Hello,

Our research group studies inspection in very narrow pipework. We need a worm-like inspection robot that creeps through pipes too small for anything we can buy. We will build it ourselves for our own experiments, about twenty a year. Damaged sections should come apart and go back by hand, without tools.

The pipes are smooth, dry glass or metal with bores from 9 to 10 mm. Our first rig is 9.8 mm, and single pipes differ from nominal by up to 0.1 mm either way. We accept changing some parts between bores. The runs include S-bends of 70 mm centreline radius and vertical risers. The laboratory stays within 3 K of its set temperature.

The robot must carry a 1 g camera at its nose, nose first up a riser, at 10 mm/s or better. We supply the camera and its leads. Without the camera the robot should weigh no more than 4 g, and fully extended it must fit our 85 mm loading port. For some runs we want its joints centred in the pipe to within 0.5 mm; for others we want as little rubbing as possible.

If power is cut in a riser, it must stay where it is. We must also be able to draw a dead robot back out by its tether.

The supply can stay on the bench. We have compressed air, low-voltage supplies and four amplifier channels of 0 to 2,000 V, 2 mA each, which discharge their outputs when stopped.

Cost matters moderately: this is laboratory equipment, but we will break some. Please propose how it should be made at this volume.

Kind regards

## Design

**What the riser asks**

I take 3.4 g for the robot. With the camera it weighs (3.4 + 1) × 9.81 = 43 mN. One end must hold that while the other moves, and must also resist the drag of the released end. With no power, both ends must grip. The pipe may be 0.1 mm off size, so feet that move only a few hundredths of a millimetre are no use.

**Creeping on wires, not on air**

An inchworm suits this: one end grips, the middle lengthens, the other end grips, the middle shortens. Air bellows could do it. But three silicone hoses of 2 mm outside and 1 mm bore weigh about 7.8 g per metre, more than the robot itself. Wheels pressed on the wall need a gearmotor. A 6 mm one takes about a third of the 4 g before it has arms or wheels, and without power only its gear friction would hold the robot in a riser.

The amplifiers allow rolled dielectric elastomers. These are silicone layers with thin electrodes, which lengthen under voltage and spring back without it. Eight enamelled wires, 0.1 mm thick with 0.05 mm of copper, weigh about 0.2 g per metre.

**Two body rolls**

Each body roll has ten 0.05 mm layers, wound to 6.08 mm across and 20 mm long. At 1,200 V the blocked force is 14.3 kPa / 2 × 0.4 × 48.8 × 18.8 / 20 = 0.131 N. The estimated free stroke is 1.5 mm, so its stiffness is about 0.088 N/mm.

I run it at 1,000 V, which gives 90 mN. The worst climb is in a 9.7 mm bore with anchors made for 9.8 mm, where the two, released at 1,800 V, drag an estimated 27 mN. Each roll then gains (90 − 27 − 43) / 0.088 = 0.23 mm a stride. Two rolls need 22 strides a second for 10 mm/s; one would need 44. A third unit adds about 1 g and 25.6 mm, which breaks both the mass and the length limits.

The roll is also the bending joint. In a 70 mm bend each 25.6 mm unit turns 21 degrees. Treated as a solid round, the roll needs about 0.07 MPa × 67 mm⁴ × 0.37 / 19 mm = 0.09 N·mm for that, so no hinge is added. It is wound straight, and the pipe bends it.

**Anchors that grip without power**

A plain roll that filled the bore would thin by only about 0.05 mm in radius at the 2% strain available. Pipes from 9.7 to 9.9 mm already differ by 0.1 mm in radius. So a shorter, stiffer roll drives a six-legged folding cage. Its links lean 14 degrees, which turns plate travel into twice as much foot travel: 1 / (2 tan 14°) = 2.0. When the roll lengthens, the links straighten and the feet draw in.

Out of the pipe the feet spread to 10.11 mm. The 9.8 mm bore presses them in, which moves the plates 0.085 mm apart. The roll's estimated 2 N/mm and the hinges' 0.3 N/mm resist with 0.085 × 2.3 = 0.196 N. Through the 2:1 linkage and friction of 0.6, that is about 59 mN of grip per anchor; my fuller estimate is 66 mN. Friction on the leaning links shifts this with direction: I estimate that the front anchor holds 64 mN and the rear 90 mN against slipping back.

At 2,000 V the anchor roll gives 39.7 kPa / 2 × 0.5 × 32.5 × 6.2 / 7 = 0.286 N. That moves the plates 0.125 mm, 0.04 mm more than release needs, so each foot clears the wall by about 0.08 mm. For climbing in this bore I use only 1,600 V, which leaves a released anchor dragging by an estimated 8 to 11 mN.

**Hinges with no play**

Pins with 0.02 mm of clearance in the three working hinges of each leg would lose up to 0.06 of the 0.085 mm. I use bare strips of 0.025 mm PET film between phenolic laminate skins. The 18 working hinges take about an eighth of the roll's force. Film of 0.05 mm would be eight times as stiff and cut the stroke to about 0.065 mm, too little to release.

Each cage is two stars, each pressed flat as one laminate, cut out and folded. Their tabs are glued in pairs to form the feet. A fillet of instant adhesive locks each forward knee, so all six feet move together. Silicone shells on the feet give friction and set the final diameter.

**Other bores**

The bodies serve every pipe. Anchors and centring discs come in thirteen sets, 0.1 mm apart from 8.9 to 10.1 mm, and are chosen by the measured bore. Roll, link length and lean stay the same; plate width, tabs and silicone make up the bore, and each set has its own jigs. The smallest set has a 5.4 mm plate. That leaves its tabs 0.38 mm long, as in the 9 mm set, and its 5.2 mm contact seals still reach 0.07 mm beyond the 5.06 mm roll.

One anchor cap serves all sets. Its glued face is bevelled down to 5.4 mm, the width of the smallest plate. At the cap's full 6.2 mm it would overhang the hinge lines of the eight smallest sets by up to 0.25 mm, and could lead glue onto them.

**Joints that snap**

Screwed collars would need threads on thin-walled caps and take up the gap where the leads run. Instead each cap holds a bought 5 × 1 mm neodymium disc, all with the same pole forward. A pair pulls an estimated 2.5 N, about nineteen times a body's force. Three lobed discs with their own magnets snap into the joints when centring is wanted, and stay out when it isn't.

**High voltage and leads**

Anchor contacts are silver-filled silicone on the roll's ends, with a PET disc behind each and a silicone seal round it. Even a contact spread to 4.2 mm has 0.8 mm of sealed path to the edge of the 5.8 mm seal, and 0.5 mm in the smallest set. In the body caps, 1.2 mm of resin separates the well from the magnet pocket.

Each roll has two leads. Each lead lies a third of a turn in adhesive before it leaves, so a pull doesn't reach the bared end. In the 9.8 mm bore the body caps leave 1.25 mm to the wall for the leads, and in the smallest pipe 0.8 mm. A body roll of 3.6 nF draws 1.6 mA at 120 Hz, within the 2 mA channel.

**Making twenty a year**

Hard tooling doesn't pay. Caps and discs are resin printed. Film and laminate are laser cut. The rolls are laid up through masks, cut and wound. Magnets, wire and adhesives are bought.

**Assembly and service**

Each anchor roll gets its contacts, insulating discs and seals in the open, and is proved at 2,500 V. The anchor is then built up from its cap on a jig: inner star, roll, tab glue, outer star, fillets. The shells cure last, in a 10.11 mm bore. Body rolls are bonded straight into their caps. The four modules then snap together and the leads run rearward with slack.

An anchor must be lifted by its magnet and slid off sideways by its cap. Nothing stops the feet, and a pinch can fold the cage over centre. That stays open: a stop behind the feet must be added before release.

**Check against the brief**

- Mass: met, 3.4 g including the discs, against 4 g.
- Length: met, 70.7 mm at rest and about 77 mm with three discs and every roll extended, against 85 mm.
- 1 g up a riser: missed in a run whose pipes need different sets, otherwise to be tested. In a 9.9 mm bore the front anchor of the 9.8 mm set holds an estimated 46 mN against 43 mN, and 3 K of cold takes about 5 mN of that. In 9.8 mm it holds 64 mN against 51 mN with the rear anchor's drag, which leaves 13 mN for the tether and the camera's leads; that is to be tested. With the nearest set in every pipe, bore and cold together come to at most 0.05 + 0.03 = 0.08 mm. The front anchor then holds about 64 − 0.8 × (64 − 46) = 49.6 mN against 43.2 mN, which leaves only 6 mN for the tether and those leads, also to be tested. Each metre of hanging tether takes 2 mN of that, and a jig bore 0.02 mm too small about 4 mN. How tall are your risers?
- 10 mm/s: to be tested, at 22 strides a second in the tightest pipe for a set.
- Bores: met for each pipe by itself, missed in a run whose pipes need different sets. Each set covers ±0.1 mm at the temperature at which its feet were sized, but 3 K uses up 0.03 mm of that. With sets 0.2 mm apart, pipes midway between two would have no allowance left. With sets 0.1 mm apart, a pipe is at most 0.05 mm off the nearest, and 0.05 + 0.03 = 0.08 mm stays within the 0.1 mm. Can you build each run from pipes that take the same set?
- 70 mm bends: to be tested; the rolls bend far enough, 21 degrees of the 75 allowed, but grip in a bend is unproven.
- Glass or metal: open. The grips are estimated on glass; friction on your metals must be measured. Magnetic steel would also draw the magnets to the wall, a drag not yet worked out. Are any of your pipes steel?
- Hold without power: to be tested; 112 mN estimated for both anchors in 9.9 mm, against 43 mN.
- Withdrawal when dead: to be tested. The anchors resist with about 0.19 N in 9.7 mm, and one lead breaks at about 0.45 N.
- Centring: met with the discs, 0.25 mm each way in a 9.9 mm bore; magnets 0.1 mm off centre in cap and disc make it 0.45 mm, against 0.5 mm.
- Little rubbing: the discs come out, but how far the caps and leads then sag onto the wall must be worked out.
- Swapping by hand: met at the joints; the leads must also be unplugged at the bench and drawn clear.
- Supply: met for running, four channels, 2,000 V at most; the 2,500 V proof test needs a separate tester.
- Cost: not costed; parts and hours for each module, and the jigs, must be priced before release.

design.py (build123d, millimetres) builds the pieces and their assembly, and ends with product, the parts list, where each made piece names the folder of its shop programs. Its other words: bodies: what moves as one, the first standing still; joins: how the copies of a body hold; joints: a tree, each at 0 in the pose drawn; flexible: thin and springy; loops: pins that close a linkage; rolls: how it runs on the floor; cables: drawn only; order: each copy with the way it comes from, and how far; show: about six seconds of the product at work; stands: false if it is held, hung or bolted down; along: threaded on before the wire is fixed; beside: lies by the product; limbs: a latch, tab or flap that bends as part of its piece; yearly: how many are made in a year; spec: the ratings, loads, sizes and flows of such a product; drives: what moves each axis; tools: tool points with their payload.

FILE: design.py
"""Worm-inspired pipeline inspection robot, long form: anchor, two elongation units, anchor.

Four rolled dielectric elastomer actuators drive it. A roll grows longer under voltage and springs back without it.
In a module's own frame z points forward along the pipe, x to the left, the inside of the bend, and y up.
"""

import math

from build123d import *


# Anchors and lobed discs are made to suit the pipe and snapped on; the bodies serve every bore. A set runs within 0.1 of its bore,
# and 3 K take 0.03 of that, so thirteen sets cover 8.9 to 10.1. All have the same roll, links, lean and stretch, and so the same grip and release;
# the width of the centre plates and the silicone on the feet make up the bore, and tabs, discs and jigs follow.
PIPE_BORE = 9.8
ANCHOR_SETS = {
    8.9: (5.4, 0.12), 9: (5.5, 0.12), 9.1: (5.5, 0.15), 9.2: (5.6, 0.15), 9.3: (5.6, 0.15), 9.4: (5.7, 0.15), 9.5: (5.7, 0.18),
    9.6: (5.8, 0.18), 9.7: (5.9, 0.18), 9.8: (6, 0.18), 9.9: (6, 0.18), 10: (6, 0.18), 10.1: (6, 0.18)}
PLATE_AF, SHELL_TIP = ANCHOR_SETS[PIPE_BORE]  # across a centre plate's flats, and of silicone beyond the tabs' ends
LEAN = 14  # of a link from the axis
PRESTRETCH = 0.05  # of an anchor roll as the pipe presses the feet in
SPRINGBACK = 0.035  # by which the creased hinges shorten that roll out of the pipe
GRIP_TRAVEL = PRESTRETCH + SPRINGBACK  # of the plates, from a free anchor to one in its pipe

HEADING = 40  # of the middle joint
BEND = 23  # of each body roll
BEND_LIMIT = 75  # each way from straight

# Rolls: wound on a pin from a strip of ten silicone layers and carbon nanotube electrodes, earthed and live in turn, the outer two earthed.
# The live ones come out at the rear or the front face only, the earthed ones at the other; all other edges stop a margin short.
# A body roll has nine electrodes, between its layers, so eight layers work. An anchor roll has one more on each face, under a thin skin, so all ten do.
# Blocked force = half the Maxwell stress x the working layers x the strip between its margins x the working share of the roll's length:
#   body    24 V/um, 14.3 kPa / 2 x 0.4 x 48.8 x 18.8 / 20 = 0.131 N at 1,200 V; 3.6 nF
#   anchor  40 V/um, 39.7 kPa / 2 x 0.5 x 32.5 x 6.2 / 7 = 0.286 N at 2,000 V, 0.183 N at 1,600 V; 1 nF
LAYERS, LAYER_T = 10, 0.05
SHEET_T = LAYERS * LAYER_T
BODY_MARGIN, ANCHOR_MARGIN = 0.6, 0.4
WIND_PIN_D, TURN_GAP = 1, 0.01
COVER_T = TURN_GAP / 2  # an anchor strip's two skins fill the gap between its turns; they and the plugs in its core aren't drawn
WIND_STEP = (SHEET_T + TURN_GAP) / 2
BODY_ROLL_L, BODY_HALF_TURNS = 20, 9  # which make it 6 across
ANCHOR_ROLL_L, ANCHOR_HALF_TURNS = 7, 7  # which make it 5 across
BURIED_HALF_TURNS = 2  # the outermost of an anchor roll, in which no electrode comes out at either face
BODY_STROKE = 1.5  # at 1,200 V
ANCHOR_STROKE = 0.125  # at 2,000 V, against 2 N/mm of the roll and 0.3 of the cage's hinges
FITTED_L = ANCHOR_ROLL_L + PRESTRETCH
ROLL_SEAT = 0.5  # of a body roll in each cap
FREE_L = BODY_ROLL_L - 2 * ROLL_SEAT

LEGS = 6
CARBON_T, ADHESIVE_T = 0.1, 0.0125
SKIN_T = CARBON_T + ADHESIVE_T
FILM_T = 0.025  # thin enough that the 18 hinges that bend take only an eighth of the roll's force
LAMINATE_T = 2 * SKIN_T + FILM_T
LINK_W = PLATE_AF * math.tan(math.pi / (2 * LEGS))  # a plate is twelve-sided, and every second side carries an arm
SETBACK = 0.15  # of the skins from each hinge line
FOLD_R = 0.15  # inside a film hinge
BOND_T = 0.04  # the glue between two tabs
FOOT_T = 2 * LAMINATE_T + BOND_T
TAPE_T, INSULATOR_T = 0.05, 0.05  # bonding and insulating discs, which cover the whole plate
# A roll gets its contacts, insulating discs and seals in the open, and is proved at 2,500 V before it goes into its cage.
# The contacts cure in a fork that centres roll and discs and sets the length over the discs. A roll that is 0.1 long spreads them to 4.2 across.
CONTACT_D, CONTACT_T = 3.6, 0.2
ROLL_TOLERANCE = 0.1  # each way on an anchor roll's length
SEAL_D, SEAL_H, SEAL_EDGE_R = PLATE_AF - 0.2, CONTACT_T + ANCHOR_MARGIN, 0.3  # it ends with the roll's idle margin
SEALED_L = ANCHOR_ROLL_L + 2 * (CONTACT_T + INSULATOR_T)
ANCHOR_L = SEALED_L + PRESTRETCH + 2 * (TAPE_T + LAMINATE_T)
ROOT_R = PLATE_AF / 2 + SETBACK
RISE = (ANCHOR_L - FOOT_T) / 2  # of the film from plate to foot
LINK_L = RISE / math.cos(math.radians(LEAN))
LINK_SKIN_L = LINK_L - 2 * SETBACK
KNEE_R = ROOT_R + RISE * math.tan(math.radians(LEAN))
KNEE_Z = (FOOT_T - LAMINATE_T) / 2

# Feet
SHELL_T = 0.06  # of silicone on the tabs' faces
SHELL_EDGE_R = 0.1
TIP_R = PIPE_BORE / 2 - SHELL_TIP
TAB_L = TIP_R - KNEE_R - SETBACK
TRAP_W, TRAP_L = 0.2, 1  # a slot in each tab skin: inside it stops the glue short of the free knee, outside it keys the shell
TRAP_R = TIP_R - TAB_L / 2
LAND_R = TRAP_R - TRAP_W / 2  # glue and shell both end here
FILLET_REACH, FILLET_R = 0.5, 1  # the glue fillet that locks the forward knee

# The pipe holds the feet on its bore, and the stretched roll and the hinges' springback press them on the wall; the voltage takes that force off them.
# On glass they grip with 66 mN without voltage and 10 at 1,600 V, and from 1,800 V they stand clear.
# The friction's moment on the locked link makes the rear anchor hold 1.36 times that against slipping back, and 0.79 times forward.
# A riser is climbed nose first. Robot and 1 g of payload weigh 43 mN, and each anchor in turn holds that and the other's drag.
# At 1,000 V a body roll gains (90 mN - both drags - the weight) / 0.088 N/mm a stride:
#   bore   anchors at   front, rear hold   front, rear drag   gain level, up a riser
#   9.7    1,800 V      79, 109 mN         15, 12 mN          0.71, 0.23 mm
#   9.8    1,600 V      64, 90             11, 8              0.8, 0.31
#   9.9    1,600 V      46, 66             none               1.02, 0.53
# On the way down the anchors get 1,000 V only, so that the released one brakes too.
# Silicone swells with warmth, and 10 K act as 0.1 of bore. An anchor works within 10 K of the temperature at which its feet were sized,
# and bore and temperature share that allowance.
# No stop lies behind the feet, and a pinch folds them over centre: an anchor is lifted by its magnet, and slid off sideways by its cap.
FOOT_GIVE = 0.4  # by which a foot can be pressed in without harm, as when the robot is drawn through a narrowing
FREE_LEAN = math.degrees(math.acos((RISE - GRIP_TRAVEL / 2) / LINK_L))  # out of the pipe
RELEASED_LEAN = math.degrees(math.acos((RISE + (ANCHOR_STROKE - GRIP_TRAVEL) / 2) / LINK_L))
LEAST_LEAN = math.degrees(math.asin((KNEE_R - ROOT_R - FOOT_GIVE) / LINK_L))
MOST_STRETCH = 2 * (LINK_L * math.cos(math.radians(LEAST_LEAN)) - RISE)
SPREAD = ROOT_R + LINK_L * math.sin(math.radians(FREE_LEAN)) - KNEE_R  # of each foot out of the pipe

# Each hinge is creased until its skins meet, which leaves it a small and even springback.
# An anchor is then bonded with its feet spread, on a jig. It stands on its cap in a blind nest, and six dowels round the tabs' ends centre the stars.
# The shells then cure in a reamed bore, with the cap seated in a like nest in its floor: 0.02 on that bore is a twentieth of the grip.
JIG_TIP_R = TIP_R + SPREAD
JIG_BORE = round(PIPE_BORE + 2 * SPREAD, 2)

# Magnetic joints
MAGNET_D, MAGNET_T, MAGNET_EDGE_R = 5, 1, 0.15  # all with the same pole forward
POCKET_D = 5.2  # for a 5 x 1 disc magnet, with 0.1 of glue all round
LEAD_IN = 0.3
BODY_CAP_D, BODY_CAP_L, CAP_EDGE_R = 7.3, 3.3, 0.4
SOCKET_D = 6.1  # pilots the roll, which stops on the shoulder round the well
WELL_D, WELL_L = 5.3, 0.6  # holds the contact, a third of a turn of its lead and the adhesive
SHOULDER_Z = BODY_CAP_L - ROLL_SEAT
WELL_FLOOR = SHOULDER_Z - WELL_L
LEAD_HOLES, LEAD_HOLE_D = 6, 0.5
LEAD_HOLE_Z = WELL_FLOOR + WELL_L / 2
PLUG_SINK = 0.1  # of the adhesive in those holes
BODY_CONTACT_D, BODY_CONTACT_T = 5, 0.15
BODY_CONTACT_Z = SHOULDER_Z - BODY_CONTACT_T
ANCHOR_CAP_D, ANCHOR_CAP_L = 6.2, 1.6
ANCHOR_FACE_D = 5.4  # of its glued face, as wide as the smallest set's plate, which keeps the glue off the hinges

DISCS, LOBES = 3, 6
LOBE_PLAY, LOBE_W, LOBE_EDGE_R = 0.4, 2, 0.2
LOBE_D = PIPE_BORE - LOBE_PLAY
DISC_X, DISC_Y, DISC_PITCH = -27, -44, 12

WIRE_D = 0.1  # 0.05 copper in enamel for 3 kV
LEAD_DEPTH = 1  # of a lead's bared end inside its contact's rim
LEAD_TURN = 120  # through which a lead lies in the adhesive before it leaves

ON_BASE = (Align.CENTER, Align.CENTER, Align.MIN)
FROM_LEFT = (Align.MIN, Align.CENTER, Align.CENTER)


def along(z):
    return Pos(0, 0, z)


def plate_outline(across_flats):
    with BuildSketch() as outline:
        RegularPolygon(across_flats / 2, 2 * LEGS, major_radius=False, rotation=90 / LEGS)
    return outline.sketch


def turn_radii(half_turns):
    """Inside each half turn of a roll, from the outermost in to the winding pin."""
    return [WIND_PIN_D / 2 + k * WIND_STEP for k in reversed(range(half_turns))]


def half_turn(k, radius):
    """The half turns lie about two centres in turn; the first is the upper one, on the roll's axis."""
    return CenterArc((-WIND_STEP * (k % 2), 0), radius, 180 * (k % 2), 180, mode=Mode.PRIVATE)


def winding(half_turns):
    """The strip's edge as wound. Its outer end leaves a seam along the roll."""
    inside, outside = ([half_turn(k, r + depth) for k, r in enumerate(turn_radii(half_turns))] for depth in (0, SHEET_T))
    with BuildSketch() as section:
        with BuildLine():
            add(inside + outside)
            Line(inside[0] @ 0, outside[0] @ 0)
            Line(inside[-1] @ 1, outside[-1] @ 1)
        make_face()
    return section.sketch


def roll_outline(half_turns):
    upper, lower = (half_turn(k, r + SHEET_T) for k, r in enumerate(turn_radii(half_turns)[:2]))
    with BuildSketch() as outline:
        with BuildLine():
            add([upper, lower])
            Line(lower @ 1, upper @ 0)
        make_face()
    return outline.sketch


def make_body_roll():
    with BuildPart() as roll:
        extrude(winding(BODY_HALF_TURNS), BODY_ROLL_L / 2, both=True)
    return roll.part


def make_anchor_roll():
    """As the pipe stretches it; it is cut to its free length."""
    with BuildPart() as roll:
        extrude(winding(ANCHOR_HALF_TURNS), FITTED_L / 2, both=True)
    return roll.part


def make_hinge_film():
    with BuildPart() as arm:
        with BuildSketch(Plane.XZ):
            with BuildLine():
                FilletPolyline((PLATE_AF / 2, 0), (ROOT_R, 0), (KNEE_R, RISE), (TIP_R, RISE), radius=FOLD_R + FILM_T / 2)
            trace(line_width=FILM_T)
        extrude(amount=LINK_W / 2, both=True)
    with BuildPart() as film:
        extrude(plate_outline(PLATE_AF), FILM_T / 2, both=True)
        with PolarLocations(0, LEGS):
            add(arm.part)
    return film.part


def make_plate_skin():
    with BuildPart() as skin:
        extrude(plate_outline(PLATE_AF), SKIN_T)
    return skin.part


def make_link_skin():
    with BuildPart() as skin:
        with BuildSketch():
            Rectangle(LINK_SKIN_L, LINK_W, align=(Align.MIN, Align.CENTER))
        extrude(amount=SKIN_T)
    return skin.part


def glue_trap(middle):
    with BuildSketch() as trap:
        with Locations((middle, 0)):
            SlotOverall(TRAP_L, TRAP_W, rotation=90)
    return trap.sketch


def make_tab_skin():
    with BuildPart() as skin:
        with BuildSketch():
            Rectangle(TAB_L, LINK_W, align=(Align.MIN, Align.CENTER))
            add(glue_trap(TAB_L / 2), mode=Mode.SUBTRACT)
        extrude(amount=SKIN_T)
    return skin.part


def make_bonding_disc():
    with BuildPart() as tape:
        extrude(plate_outline(PLATE_AF), TAPE_T)
    return tape.part


def make_insulating_disc():
    with BuildPart() as insulator:
        extrude(plate_outline(PLATE_AF), INSULATOR_T)
    return insulator.part


def make_anchor_contact():
    with BuildPart() as contact:
        Cylinder(CONTACT_D / 2, CONTACT_T, align=ON_BASE)
    return contact.part


def make_body_contact():
    with BuildPart() as contact:
        Cylinder(BODY_CONTACT_D / 2, BODY_CONTACT_T, align=ON_BASE)
    return contact.part


def make_contact_seal():
    """Fills the gap between roll and disc round the contact, buries it and the electrodes' edges under 0.8 or more of silicone, and grips the lead."""
    with BuildPart() as seal:
        Cylinder(SEAL_D / 2, SEAL_H, align=ON_BASE)
        fillet(seal.faces().sort_by(Axis.Z)[-1].edges(), SEAL_EDGE_R)
        add(make_anchor_contact(), mode=Mode.SUBTRACT)
        extrude(along(CONTACT_T) * roll_outline(ANCHOR_HALF_TURNS), SEAL_H, mode=Mode.SUBTRACT)
    return seal.part


def make_contact_seal_mirrored():
    """At a roll's front end, where the winding runs the other way round."""
    with BuildPart() as seal:
        mirror(make_contact_seal(), Plane.XZ)
    return seal.part


def make_cap_bond():
    """Holds the roll in its socket, seals the contact in, plugs the six holes and grips the lead."""
    with BuildPart() as bond:
        with Locations((0, 0, LEAD_HOLE_Z)), PolarLocations(0, LEAD_HOLES, start_angle=180 / LEAD_HOLES):
            Cylinder(LEAD_HOLE_D / 2, BODY_CAP_D / 2 - PLUG_SINK, rotation=(0, 90, 0), align=ON_BASE)
        with Locations((0, 0, WELL_FLOOR)):
            Cylinder(WELL_D / 2, WELL_L, align=ON_BASE)
        with Locations((0, 0, SHOULDER_Z)):
            Cylinder(SOCKET_D / 2, ROLL_SEAT, align=ON_BASE)
        with Locations((0, 0, BODY_CAP_L - LEAD_IN)):
            Cone(SOCKET_D / 2, SOCKET_D / 2 + LEAD_IN, LEAD_IN, align=ON_BASE)
        add(along(BODY_CONTACT_Z) * make_body_contact(), mode=Mode.SUBTRACT)
        extrude(along(SHOULDER_Z) * roll_outline(BODY_HALF_TURNS), ROLL_SEAT, mode=Mode.SUBTRACT)
    return bond.part


def make_cap_bond_mirrored():
    """At a roll's front end."""
    with BuildPart() as bond:
        mirror(make_cap_bond(), Plane.XZ)
    return bond.part


def make_foot_shell():
    """Cured over a pair of tabs in the jig's bore, which sets the spread of the feet and with it the grip."""
    with BuildPart() as shell:
        with BuildSketch():
            with Locations((LAND_R, 0)):
                Rectangle(PIPE_BORE, LINK_W + 2 * SHELL_T, align=(Align.MIN, Align.CENTER))
            Circle(PIPE_BORE / 2, mode=Mode.INTERSECT)
        extrude(amount=FOOT_T / 2 + SHELL_T, both=True)
        fillet(shell.faces().filter_by(GeomType.CYLINDER).edges(), SHELL_EDGE_R)
        Box(TIP_R, LINK_W, FOOT_T, align=FROM_LEFT, mode=Mode.SUBTRACT)
        for side in (1, -1):
            extrude(along(side * FOOT_T / 2) * glue_trap(TRAP_R), -side * SKIN_T)
    return shell.part


def make_tab_bond():
    """Joins the tabs of the two stars into one foot. It is a gel, put on beyond the traps, which take up what is spare."""
    with BuildPart() as bond:
        with Locations((LAND_R, 0, 0)):
            Box(TIP_R - LAND_R, LINK_W, BOND_T, align=FROM_LEFT)
        extrude(glue_trap(TRAP_R), BOND_T / 2 + SKIN_T, both=True)
    return bond.part


def make_foot_fillet():
    """Locks the forward link to its foot, which leaves the cage one degree of freedom."""
    up_link, off_link = Vector(0, 1).rotate(Axis.Z, LEAN), Vector(1, 0).rotate(Axis.Z, LEAN)
    knee = Vector(KNEE_R, KNEE_Z) + off_link * LAMINATE_T / 2
    top, toe = knee + up_link * FILLET_REACH, (LAND_R, FOOT_T / 2)
    with BuildPart() as bead:
        with BuildSketch(Plane.XZ):
            with BuildLine():
                Polyline(top, knee + up_link * SETBACK, (KNEE_R + SETBACK, FOOT_T / 2), toe)
                RadiusArc(toe, top, FILLET_R)
            make_face()
        extrude(amount=LINK_W / 2, both=True)
    return bead.part


def make_body_cap():
    with BuildPart() as cap:
        with BuildSketch():
            Circle(BODY_CAP_D / 2)
        extrude(amount=BODY_CAP_L)
        fillet(cap.faces().sort_by(Axis.Z)[0].edges(), CAP_EDGE_R)
        # Magnet pocket, roll socket and well; the web between them insulates the magnet
        with Locations(Plane.YX):
            Hole(POCKET_D / 2, MAGNET_T)
        with Locations((0, 0, BODY_CAP_L)):
            CounterBoreHole(WELL_D / 2, SOCKET_D / 2, ROLL_SEAT, ROLL_SEAT + WELL_L)
        ends = cap.faces().sort_by(Axis.Z)
        chamfer([edge for face in (ends[0], ends[-1]) for edge in face.inner_wires().edges()], LEAD_IN)
        # Holes for the lead and for spare adhesive
        with Locations((0, 0, LEAD_HOLE_Z)), PolarLocations(0, LEAD_HOLES, start_angle=180 / LEAD_HOLES):
            Cylinder(LEAD_HOLE_D / 2, BODY_CAP_D, rotation=(0, 90, 0), align=ON_BASE, mode=Mode.SUBTRACT)
    return cap.part


def make_anchor_cap():
    with BuildPart() as cap:
        with BuildSketch():
            Circle(ANCHOR_CAP_D / 2)
        extrude(amount=ANCHOR_CAP_L)
        with Locations(Plane.YX):
            Hole(POCKET_D / 2, MAGNET_T)
        chamfer(cap.faces().sort_by(Axis.Z)[0].inner_wires().edges(), LEAD_IN)
        chamfer(cap.faces().sort_by(Axis.Z)[-1].edges(), (ANCHOR_CAP_D - ANCHOR_FACE_D) / 2)
    return cap.part


def make_lobed_disc():
    """Wires and fluid pass between the lobes. Its magnet is flush with both faces, and is glued in with the two lying on a flat plate."""
    with BuildPart() as disc:
        with BuildSketch():
            with PolarLocations(0, LOBES):
                Rectangle(LOBE_D, LOBE_W, align=(Align.MIN, Align.CENTER))
            Circle(LOBE_D / 2, mode=Mode.INTERSECT)
            Circle(BODY_CAP_D / 2)
        extrude(amount=MAGNET_T)
        fillet(disc.edges().filter_by(GeomType.CIRCLE).group_by(SortBy.RADIUS)[-1], LOBE_EDGE_R)
        Hole(POCKET_D / 2)
        chamfer(disc.faces().sort_by(Axis.Z)[-1].inner_wires().edges(), LEAD_IN)
    return disc.part


def make_magnet():
    with BuildPart() as magnet:
        Cylinder(MAGNET_D / 2, MAGNET_T, align=ON_BASE)
        fillet(magnet.edges().filter_by(GeomType.CIRCLE), MAGNET_EDGE_R)
    return magnet.part


# Places, each list from the rear forward. The lower feet have room to spread above the floor.
AXIS_Z = (PIPE_BORE / 2 + SPREAD) * math.sin(math.tau / LEGS + math.asin((LINK_W + SHELL_T) / PIPE_BORE))
FLIP = Rot(180, 0, 0)
MIDDLE = Pos(0, 0, AXIS_Z) * Rot(0, 0, HEADING) * Location(Plane.YZ)
UNIT_L = FREE_L + 2 * BODY_CAP_L
CORNERS = [MIDDLE * along(forward * UNIT_L / 2) for forward in (-1, 1)]  # where the axes of a roll's two caps cross
REAR, FRONT = (corner * Rot(0, forward * BEND, 0) * along(forward * UNIT_L / 2) for corner, forward in zip(CORNERS, (-1, 1)))
CHORD_OFFSET = FREE_L / 2 * math.sin(math.radians(BEND / 2))
ROLLS = [corner * Rot(0, forward * BEND / 2, 0) * Pos(CHORD_OFFSET, 0, 0) for corner, forward in zip(CORNERS, (-1, 1))]
BODY_CAPS = [REAR, MIDDLE * FLIP, MIDDLE, FRONT * FLIP]
ANCHOR_CAPS = [REAR * FLIP, FRONT]
ANCHORS = [REAR * along(-ANCHOR_CAP_L - ANCHOR_L / 2), FRONT * along(ANCHOR_CAP_L + ANCHOR_L / 2)]
STARS = [anchor * side * along((LAMINATE_T - ANCHOR_L) / 2) for anchor in ANCHORS for side in (Location(), FLIP)]
ARM_TURNS = [[Rot(0, 0, hand * k * 360 / LEGS) for k in range(LEGS)] for hand in (1, -1)]
ARMS = [star * turn for s, star in enumerate(STARS) for turn in ARM_TURNS[s % 2]]
FEET = [anchor * turn for anchor in ANCHORS for turn in ARM_TURNS[0]]
SKINS = [along(-LAMINATE_T / 2), along(FILM_T / 2)]  # outer, inner
LINK = Pos(ROOT_R, 0, 0) * Rot(0, LEAN - 90, 0) * Pos(SETBACK, 0, 0)
TAB = Pos(KNEE_R + SETBACK, 0, RISE)
LINERS = [star * along(LAMINATE_T / 2) for star in STARS]
CONTACTS = [liner * along(TAPE_T + INSULATOR_T) for liner in LINERS]
LOOSE_DISCS = [Pos(DISC_X + k * DISC_PITCH, DISC_Y, 0) for k in range(DISCS)]

if __name__ == "__main__":
    body_roll, anchor_roll, film = make_body_roll(), make_anchor_roll(), make_hinge_film()
    plate_skin, link_skin, tab_skin = make_plate_skin(), make_link_skin(), make_tab_skin()
    tape, insulator = make_bonding_disc(), make_insulating_disc()
    anchor_contact, body_contact = make_anchor_contact(), make_body_contact()
    seal, seal_mirrored = make_contact_seal(), make_contact_seal_mirrored()
    cap_bond, cap_bond_mirrored = make_cap_bond(), make_cap_bond_mirrored()
    bond, shell, bead = make_tab_bond(), make_foot_shell(), make_foot_fillet()
    body_cap, anchor_cap, lobed_disc, magnet = make_body_cap(), make_anchor_cap(), make_lobed_disc(), make_magnet()
    assembly = Compound(children=[
        *[place * body_roll for place in ROLLS],  # Body roll
        *[place * body_cap for place in BODY_CAPS],  # Body cap
        *[place * along(BODY_CONTACT_Z) * body_contact for place in BODY_CAPS],  # Body contact
        *[place * cap_bond for place in BODY_CAPS[0::2]],  # Cap bond
        *[place * cap_bond_mirrored for place in BODY_CAPS[1::2]],  # Cap bond mirrored
        *[place * anchor_roll for place in ANCHORS],  # Anchor roll
        *[place * film for place in STARS],  # Hinge film
        *[place * side * plate_skin for place in STARS for side in SKINS],  # Plate skin
        *[place * LINK * side * link_skin for place in ARMS for side in SKINS],  # Link skin
        *[place * TAB * side * tab_skin for place in ARMS for side in SKINS],  # Tab skin
        *[place * tape for place in LINERS],  # Bonding disc
        *[place * along(TAPE_T) * insulator for place in LINERS],  # Insulating disc
        *[place * anchor_contact for place in CONTACTS],  # Anchor contact
        *[place * seal for place in CONTACTS[0::2]],  # Contact seal
        *[place * seal_mirrored for place in CONTACTS[1::2]],  # Contact seal mirrored
        *[place * bond for place in FEET],  # Tab bond
        *[place * shell for place in FEET],  # Foot shell
        *[place * bead for place in FEET],  # Foot fillet
        *[place * anchor_cap for place in ANCHOR_CAPS],  # Anchor cap
        *[place * lobed_disc for place in LOOSE_DISCS],  # Lobed disc
        *[place * magnet for place in BODY_CAPS + ANCHOR_CAPS + LOOSE_DISCS],  # Magnet
    ])


def point(place, x=0, y=0, z=0):
    return [round(v, 4) for v in (place * Pos(x, y, z)).position]


def way(place, x=0, y=0, z=0):
    return [round(v, 6) for v in (place * Pos(x, y, z)).position - place.position]


def copy(piece, index):
    return f"{piece}-{index + 1}"


def handed(piece, end):
    """The copy at that one of four roll ends, counted from the rear."""
    return copy(f"{piece} mirrored" if end % 2 else piece, end // 2)


def skins(piece, star, leg):
    """The outer and the inner skin of one link or tab."""
    return [copy(piece, 2 * (star * LEGS + leg) + side) for side in (0, 1)]


def plate_stack(star):
    """The layers of a centre plate, from the outside in to the roll."""
    return [copy("Plate skin", 2 * star), copy("Hinge film", star), copy("Plate skin", 2 * star + 1),
            copy("Bonding disc", star), copy("Insulating disc", star), copy("Anchor contact", star)]


def cap_stack(cap):
    return [copy("Magnet", cap), copy("Body cap", cap), handed("Cap bond", cap), copy("Body contact", cap)]


def anchor_cap_stack(anchor):
    return [copy("Magnet", len(BODY_CAPS) + anchor), copy("Anchor cap", anchor)]


def disc_stack(disc):
    return [copy("Lobed disc", disc), copy("Magnet", len(BODY_CAPS + ANCHOR_CAPS) + disc)]


def glued(*layers):
    return [[a, b, "glue"] for a, b in zip(layers, layers[1:])]


ENDS = ["rear", "front"]
STAR_BODIES = ["tail", "rear joint", "front joint", "nose"]

# Each roll stretches between two bodies, and is listed with one of them
bodies = {
    "middle joint": [*cap_stack(1), *cap_stack(2), "Body roll-1", "Body roll-2"],
    "rear joint": [*cap_stack(0), *anchor_cap_stack(0), *plate_stack(1), "Anchor roll-1"],
    "tail": plate_stack(0),
    "front joint": [*cap_stack(3), *anchor_cap_stack(1), *plate_stack(2), "Anchor roll-2"],
    "nose": plate_stack(3),
}

joins = [["Magnet-5", "Magnet-1", "magnet"], ["Magnet-2", "Magnet-3", "magnet"], ["Magnet-4", "Magnet-6", "magnet"]]
for n in range(len(STARS)):
    joins += glued(*plate_stack(n), copy("Anchor roll", n // 2)) + glued(*cap_stack(n), copy("Body roll", n // 2), handed("Cap bond", n))
    joins += glued(copy("Insulating disc", n), handed("Contact seal", n), copy("Anchor roll", n // 2))
    bodies[STAR_BODIES[n]].append(handed("Contact seal", n))
joins += glued(*anchor_cap_stack(0), plate_stack(1)[0]) + glued(*anchor_cap_stack(1), plate_stack(2)[0])
joins += [join for n in range(DISCS) for join in glued(*disc_stack(n))]

# Legs. Each arm of a film bends at its plate and carries a link; the forward one also carries the foot.
# The rear film's knee closes the loop, so a longer roll draws all six feet in.
limbs, loops = [], []
for a, end in enumerate(ENDS):
    for k in range(LEGS):
        back, fore, foot = 2 * a, 2 * a + 1, a * LEGS + k
        back_tabs, fore_tabs = skins("Tab skin", back, k), skins("Tab skin", fore, k)
        tab_bond, foot_shell, foot_fillet = (copy(piece, foot) for piece in ("Tab bond", "Foot shell", "Foot fillet"))
        arms = {back: (f"{end} link {k + 1}", back_tabs), fore: (f"{end} foot {k + 1}", [*fore_tabs, tab_bond, foot_shell, foot_fillet])}
        for s, (name, carried) in arms.items():
            hinge_film, links, arm = copy("Hinge film", s), skins("Link skin", s, k), ARMS[s * LEGS + k]
            corners = [point(ARM_TURNS[s % 2][k], r, side * (LINK_W / 2 + FILM_T), z)
                       for r, z in ((ROOT_R - FILM_T, SKIN_T), (TIP_R + FILM_T, RISE + SKIN_T)) for side in (1, -1)]
            limbs.append({"name": name, "of": hinge_film, "box": [[pick(c) for c in zip(*corners)] for pick in (min, max)],
                          "at": point(arm, x=ROOT_R), "axis": way(arm, y=-1), "range": [LEAN - FREE_LEAN, LEAN - LEAST_LEAN], "with": links + carried})
            bodies[STAR_BODIES[s]] += links + carried
            joins += glued(links[0], hinge_film, links[1]) + glued(carried[0], hinge_film, carried[1])
        joins += glued(fore_tabs[1], tab_bond) + glued(foot_shell, fore_tabs[0], foot_fillet, skins("Link skin", fore, k)[0])
        loops.append({"between": [arms[back][0], arms[fore][0]], "at": point(FEET[foot], KNEE_R, 0, -KNEE_Z), "axis": way(FEET[foot], y=1)})


def anchor_joint(a, on, moves, forward):
    """From the free length to the feet pressed right in; the voltage gives the first half of it."""
    return {"name": f"{ENDS[a]} anchor", "type": "slide", "on": on, "moves": moves, "at": point(ANCHORS[a]),
            "axis": way(ANCHORS[a], z=forward), "range": [-GRIP_TRAVEL, MOST_STRETCH], "flexes": copy("Anchor roll", a)}


def body_joint(b, moves, forward):
    """Driven along the roll, and bent by the pipe. At a turn of -BEND the roll is straight and unstressed, and it springs back to there."""
    # The roll bends over its whole length and to any side
    return {"name": f"{ENDS[b]} body", "type": "turn-slide", "on": "middle joint", "moves": moves, "at": point(CORNERS[b]),
            "axis": way(ROLLS[b], z=forward), "about": [0, 0, forward], "flexes": copy("Body roll", b),
            "range": {"slide": [0, BODY_STROKE], "turn": [-BEND_LIMIT - BEND, BEND_LIMIT - BEND]}}


def put(copies, place=None, z=1, travel=10):
    return {"put": copies, "from": way(place, z=z), "travel": travel} if place else {"put": copies}


def dispense(copies):
    return {"put": copies, "in_place": "poured"}


def star_group(s):
    # They are stacked and pressed flat, and folded afterwards; here each is laid in its folded shape
    outer, hinge_film, inner, bonding = plate_stack(s)[:4]
    steps = [put([hinge_film])]
    for side, (plate, face, z) in enumerate(((outer, "outer", -1), (inner, "inner", 1))):
        sheet = f"{face} carbon sheet {s + 1}"
        arms = [put([skins(piece, s, k)[side] for k in range(LEGS)], STARS[s]) for piece in ("Link skin", "Tab skin")]
        steps += [{"group": sheet, "steps": [put([plate]), *arms]}, put([f"@{sheet}"], STARS[s], z)]
    return {"group": f"star {s + 1}", "steps": [*steps, put([bonding], STARS[s])]}


def sealed_roll_group(a):
    """Contacts and discs in the fork, then the seals, with both ends open all round."""
    ends = (2 * a, 2 * a + 1)
    return {"group": f"sealed roll {a + 1}", "steps": [
        put([copy("Anchor roll", a)]), dispense([copy("Anchor contact", s) for s in ends]),
        *[put([copy("Insulating disc", s)], STARS[s], -1) for s in ends], dispense([handed("Contact seal", s) for s in ends])]}


def anchor_group(a):
    """Built up from its cap: between the jig's dowels up to the fillets, then in its sizing bore."""
    feet, (pole, cap), upward = range(a * LEGS, (a + 1) * LEGS), anchor_cap_stack(a), ANCHOR_CAPS[a]
    inner, outer = ((1, 0), (2, 3))[a]
    return {"group": f"{ENDS[a]} anchor", "steps": [
        put([cap]), put([pole], upward, -1),
        star_group(inner), put([f"@star {inner + 1}"], upward),
        sealed_roll_group(a), put([f"@sealed roll {a + 1}"], upward),
        dispense([copy("Tab bond", n) for n in feet]), star_group(outer), put([f"@star {outer + 1}"], upward),
        dispense([copy("Foot fillet", n) for n in feet]), dispense([copy("Foot shell", n) for n in feet])]}


def body_group(b):
    steps = [put([copy("Body roll", b)])]
    for c in (2 * b, 2 * b + 1):
        pole, cap, bedding, contact = cap_stack(c)
        steps += [dispense([contact]),
                  {"group": f"cap {c + 1}", "steps": [put([cap]), put([pole], BODY_CAPS[c], -1), dispense([bedding])]},
                  put([f"@cap {c + 1}"], BODY_CAPS[c], -1)]
    return {"group": f"{ENDS[b]} body", "steps": steps}


# Leads. Each lies a third of a turn in the adhesive round its contact, so a pull never reaches the bared end: 1.5 mm2 or more of bond
# outlast the wire's own 0.45 N, and the eight draw a dead robot out against the 0.15 N of its two anchors.
# From there each lies loose, and draws from the tether what its own slack can't give.
# A point is (distance along the robot from the middle joint, degrees round it from the left, radius).
ROLL_END = BODY_CAP_L + FREE_L
INNER_PLATE_S = UNIT_L + ANCHOR_CAP_L
FOOT_S = INNER_PLATE_S + ANCHOR_L / 2
OUTER_PLATE_S = INNER_PLATE_S + ANCHOR_L
BODY_ROLL_R, ANCHOR_ROLL_R = (turn_radii(n)[0] + SHEET_T for n in (BODY_HALF_TURNS, ANCHOR_HALF_TURNS))
OVER_CAP, OVER_ROLL, UNDER_ROLL = BODY_CAP_D / 2 + 2 * WIRE_D, BODY_ROLL_R + 2 * WIRE_D, BODY_ROLL_R + 6 * WIRE_D
LEAD_BEND_R, WANDER = 5 * WIRE_D, 32


def on_robot(s, angle, radius):
    """The body that carries that point of a lead, and where it lies."""
    end, sign, reach = int(s > 0), math.copysign(1, s), abs(s)
    body = "middle joint" if reach < UNIT_L / 2 else STAR_BODIES[(2 + (reach > FOOT_S)) if end else (1 - (reach > FOOT_S))]
    if abs(reach - UNIT_L / 2) < FREE_L / 2 - ROLL_SEAT:
        place = ROLLS[end] * along(s - sign * UNIT_L / 2)
    else:
        place = MIDDLE * along(s) if body == "middle joint" else (REAR, FRONT)[end] * along(s - sign * UNIT_L)
    return body, (place * Rot(0, 0, angle) * Pos(radius, 0, 0)).position


def leaving(contact_s, contact_d, bed_s, angle, bed_r, outside):
    """Out of a contact, round through the adhesive, straight out at that angle, then round a bend to the rear."""
    swing = math.degrees(LEAD_BEND_R / bed_r)
    first = angle - swing - LEAD_TURN
    bared = [(contact_s, first - 60, contact_d / 2 - LEAD_DEPTH), (contact_s, first - 30, bed_r - LEAD_DEPTH / 3)]
    turn = [(bed_s, first + k * LEAD_TURN / 4, bed_r) for k in range(5)]
    out = [(bed_s, angle, bed_r + LEAD_BEND_R), (bed_s, angle, outside)]
    return bared + turn + out + [(bed_s - k * LEAD_BEND_R, angle, outside + LEAD_BEND_R) for k in (1, 2)]


def from_anchor(star, angle):
    """Round the contact under the roll's rim, and out between two links."""
    depth = LAMINATE_T + TAPE_T + INSULATOR_T + CONTACT_T / 2
    s, inward = ((-OUTER_PLATE_S, 1), (-INNER_PLATE_S, -1), (INNER_PLATE_S, 1), (OUTER_PLATE_S, -1))[star]
    return leaving(s + inward * depth, CONTACT_D, s + inward * depth, angle, (CONTACT_D + SEAL_D) / 4, ROOT_R + LEAD_BEND_R)


def from_cap(cap, angle):
    """Through a hole of the well."""
    s, inward = ((-UNIT_L, 1), (0, -1), (0, 1), (UNIT_L, -1))[cap]
    return leaving(s + inward * (BODY_CONTACT_Z + BODY_CONTACT_T / 2), BODY_CONTACT_D, s + inward * LEAD_HOLE_Z, angle,
                   WELL_D / 2 - LEAD_BEND_R, BODY_CAP_D / 2 - WIRE_D)


def rearward(start, lane, gap):
    """Along a lane under the rolls, and through a gap between the rear feet. The wave under each roll is slack for its stroke."""
    def wave(front):
        return [(front - k * FREE_L / 4, lane + side * WANDER, UNDER_ROLL) for k, side in enumerate((1, 0, -1), 1)]

    route = [(FOOT_S, lane, OVER_CAP), (UNIT_L, lane, OVER_CAP), (ROLL_END, lane, OVER_CAP), *wave(ROLL_END),
             (BODY_CAP_L, lane, OVER_CAP), (-BODY_CAP_L, lane, OVER_CAP), *wave(-BODY_CAP_L), (-ROLL_END, lane, OVER_CAP),
             (-UNIT_L, (lane + gap) / 2, OVER_CAP), (-FOOT_S, gap, OVER_CAP), (-OUTER_PLATE_S, gap, OVER_CAP)]
    return start + [p for p in route if p[0] < start[-1][0] - BODY_CAP_L / 2]


# The front anchor's live lead winds over the top of both body rolls
WINDING = [(UNIT_L, 45, OVER_CAP), (ROLL_END, 62, OVER_CAP), (17.5, 42, OVER_ROLL), (14, 15, OVER_ROLL), (8, 5, OVER_ROLL),
           (BODY_CAP_L, 20, OVER_CAP), (-BODY_CAP_L, 53, OVER_CAP), (-7, 60, OVER_ROLL), (-11, 84, OVER_ROLL), (-15, 116, OVER_ROLL),
           (-19, 135, OVER_ROLL), (-ROLL_END, 135, OVER_CAP), (-UNIT_L, 145, OVER_CAP), (-FOOT_S, 150, OVER_CAP), (-OUTER_PLATE_S, 150, OVER_CAP)]
# The tether trails in three strands, (behind the tail, to the left); each lead keeps its own height in its strand
STRANDS = [[(6.5, 2.6), (12, 1.5), (20, 1.5), (33, 3.2)],
           [(8.5, 4), (18.5, 5.8), (27, 4.8), (33, 2.2)],
           [(5, -1), (12, 1.2), (21, 1.6), (33, 0.8)]]


def lead(route, strand, height):
    spots = [on_robot(*p) for p in route] + [("tail", (ANCHORS[0] * Pos(left, height - AXIS_Z, -ANCHOR_L / 2 - behind)).position) for behind, left in STRANDS[strand]]
    legs = [b[1] - a[1] for a, b in zip(spots, spots[1:])]
    heads = [legs[0], *[u / u.length ** 2 + v / v.length ** 2 for u, v in zip(legs, legs[1:])], legs[-1]]
    return {"d": WIRE_D, "finish": "copper",
            "through": [[body, [round(v, 3) for v in spot], [round(v, 3) for v in head.normalized()]] for (body, spot), head in zip(spots, heads)]}


def stride(n):
    def pose(front, rear, stroke, bends, strides, seconds):
        return {"seconds": seconds, "move": {"front link 1": front, "rear link 1": rear, "rear body.slide": stroke, "front body.slide": stroke,
                                             "rear body.turn": bends[0], "front body.turn": bends[1], "roll": 2 * BODY_STROKE * strides}}

    grip, loose = LEAN - FREE_LEAN, LEAN - RELEASED_LEAN
    return [pose(loose, grip, 0, BENDS[n], n, 0.25), pose(loose, grip, BODY_STROKE, BENDS[n + 1], n + 0.5, 0.5),
            pose(grip, loose, BODY_STROKE, BENDS[n + 1], n + 0.5, 0.25), pose(grip, loose, 0, BENDS[n + 1], n + 1, 0.5)]


BENDS = [(0, 0), (0, 10), (10, 15), (15, -10), (15, -45)]

CARBON = {"material": "phenolic laminate", "finish": "#1b1d1e plastic"}
POLYIMIDE = {"material": "PET", "finish": "#9a6418 plastic"}
MULTILAYER = {"material": "silicone", "finish": "#12140f plastic"}  # its layers and electrodes are too thin to draw
INSTANT = {"bought": "instant adhesive gel, cyanoacrylate resin", "material": "acrylic", "finish": "#232526 plastic"}
SEALANT = {"bought": "silicone adhesive, neutral-curing (alkoxy)", "material": "silicone", "finish": "clear"}  # it buries bare copper
DARK_SEALANT = {**SEALANT, "finish": "#303333 rubber"}
CLEAR_RESIN = {"material": "resin", "finish": "clear"}
SILVER = {"bought": "silver-filled conductive silicone adhesive, neutral-curing", "material": "silicone", "finish": "#a9a7a2 plastic"}

product = {
    "name": "Worm-inspired pipeline inspection robot",
    "yearly": 20,
    "pieces": {
        "Body roll": {"folder": "body_roll", **MULTILAYER},
        "Anchor roll": {"folder": "anchor_roll", **MULTILAYER},
        "Hinge film": {"folder": "hinge_film", **POLYIMIDE, "flexible": True},
        "Plate skin": {"folder": "plate_skin", **CARBON},
        "Link skin": {"folder": "link_skin", **CARBON},
        "Tab skin": {"folder": "tab_skin", **CARBON},
        "Insulating disc": {"folder": "insulating_disc", **POLYIMIDE},
        "Bonding disc": {"folder": "bonding_disc", "material": "PET", "finish": "clear"},  # adhesive transfer tape
        "Body cap": {"folder": "body_cap", **CLEAR_RESIN},
        "Anchor cap": {"folder": "anchor_cap", **CLEAR_RESIN},
        "Lobed disc": {"folder": "lobed_disc", **CLEAR_RESIN},
        "Magnet": {"bought": "MAGNET 5x1"},
        "Body contact": {**SILVER, "grams": 0.01},
        "Anchor contact": {**SILVER, "grams": 0.01},
        "Cap bond": SEALANT,
        "Cap bond mirrored": SEALANT,
        "Contact seal": DARK_SEALANT,
        "Contact seal mirrored": DARK_SEALANT,
        "Foot shell": DARK_SEALANT,
        "Tab bond": INSTANT,
        "Foot fillet": INSTANT,
    },
    "bodies": bodies,
    "joins": joins,
    "joints": [anchor_joint(0, "rear joint", "tail", -1), body_joint(0, "rear joint", -1),
               body_joint(1, "front joint", 1), anchor_joint(1, "front joint", "nose", 1)],
    "limbs": limbs,
    "loops": loops,
    # Blocked forces: anchors at 1,600 and 2,000 V, bodies at 1,000 and 1,200 V. A discharged anchor grips.
    # A roll is its own motor, with no fixed and moving part; "by" names it and the contact on its moving end
    "drives": [
        {"joint": "rear anchor", "by": ["Anchor roll-1", "Anchor contact-1"], "rated": 0.18, "peak": 0.28, "speed": 80},
        {"joint": "rear body.slide", "by": ["Body roll-1", "Body contact-1"], "rated": 0.09, "peak": 0.132, "speed": 300},
        {"joint": "front body.slide", "by": ["Body roll-2", "Body contact-4"], "rated": 0.09, "peak": 0.132, "speed": 300},
        {"joint": "front anchor", "by": ["Anchor roll-2", "Anchor contact-4"], "rated": 0.18, "peak": 0.28, "speed": 80},
    ],
    "tools": [{"on": "Plate skin-7", "at": point(ANCHORS[1], z=ANCHOR_L / 2), "payload_kg": 0.001}],  # the seat of an optional camera
    # The robot carries no board, cell or sensor. Its eight enamelled leads run to four bench amplifiers, which charge and
    # discharge the rolls; the bench's stop button cuts all four and bleeds the rolls, which leaves both anchors gripping.
    # Each amplifier limits its current, and a metal pipe is earthed at the bench. The contacts at nose and tail are the earthed ones,
    # and so is the outermost electrode of every roll. Each pair of leads ends at the bench in its own keyed high-voltage plug
    #   Amplifier 1, 0 to 2,000 V square wave, 2 mA (1 ms to charge): front anchor roll by leads 1 (earth) and 2 (live)
    #   Amplifier 2, 0 to 1,200 V sine, 2 mA (1.6 needed at 120 Hz): front body roll by leads 3 (earth) and 4 (live)
    #   Amplifier 3, 0 to 1,200 V sine, 2 mA: rear body roll by leads 5 (earth) and 6 (live)
    #   Amplifier 4, 0 to 2,000 V square wave in opposite phase, 2 mA: rear anchor roll by leads 7 (live) and 8 (earth)
    "cables": [
        lead(rearward(from_anchor(3, 270), 280, 278), 0, 2),
        lead(from_anchor(2, 30) + WINDING, 2, 6),
        lead(rearward(from_cap(3, 270), 260, 262), 1, 1.5),
        lead(rearward(from_cap(2, 210), 250, 210), 2, 3),
        lead(rearward(from_cap(1, 270), 270, 270), 0, 1),
        lead(rearward(from_cap(0, 330), 330, 330), 1, 3.5),
        lead(rearward(from_anchor(1, 30), 30, 30), 0, 6.5),
        lead(from_anchor(0, 90), 1, 7.5),
    ],
    "order": [
        anchor_group(0), put(["@rear anchor"]),
        body_group(0), put(["@rear body"], REAR),
        body_group(1), put(["@front body"], MIDDLE),
        anchor_group(1), put(["@front anchor"], FRONT),
        *[put([disc_stack(n)[part] for n in range(DISCS)], Location()) for part in (0, 1)],
    ],
    "stands": False,  # the pipe, which is no part of it, holds it by its feet
    "beside": [piece for n in range(DISCS) for piece in disc_stack(n)],
    "rolls": {"along": way(MIDDLE, z=1), "wheels": []},
    "show": [move for n in range(len(BENDS) - 1) for move in stride(n)],
    "spec": {"grams": 3.4, "volts": 2000},  # the mass is with the three lobed discs
}
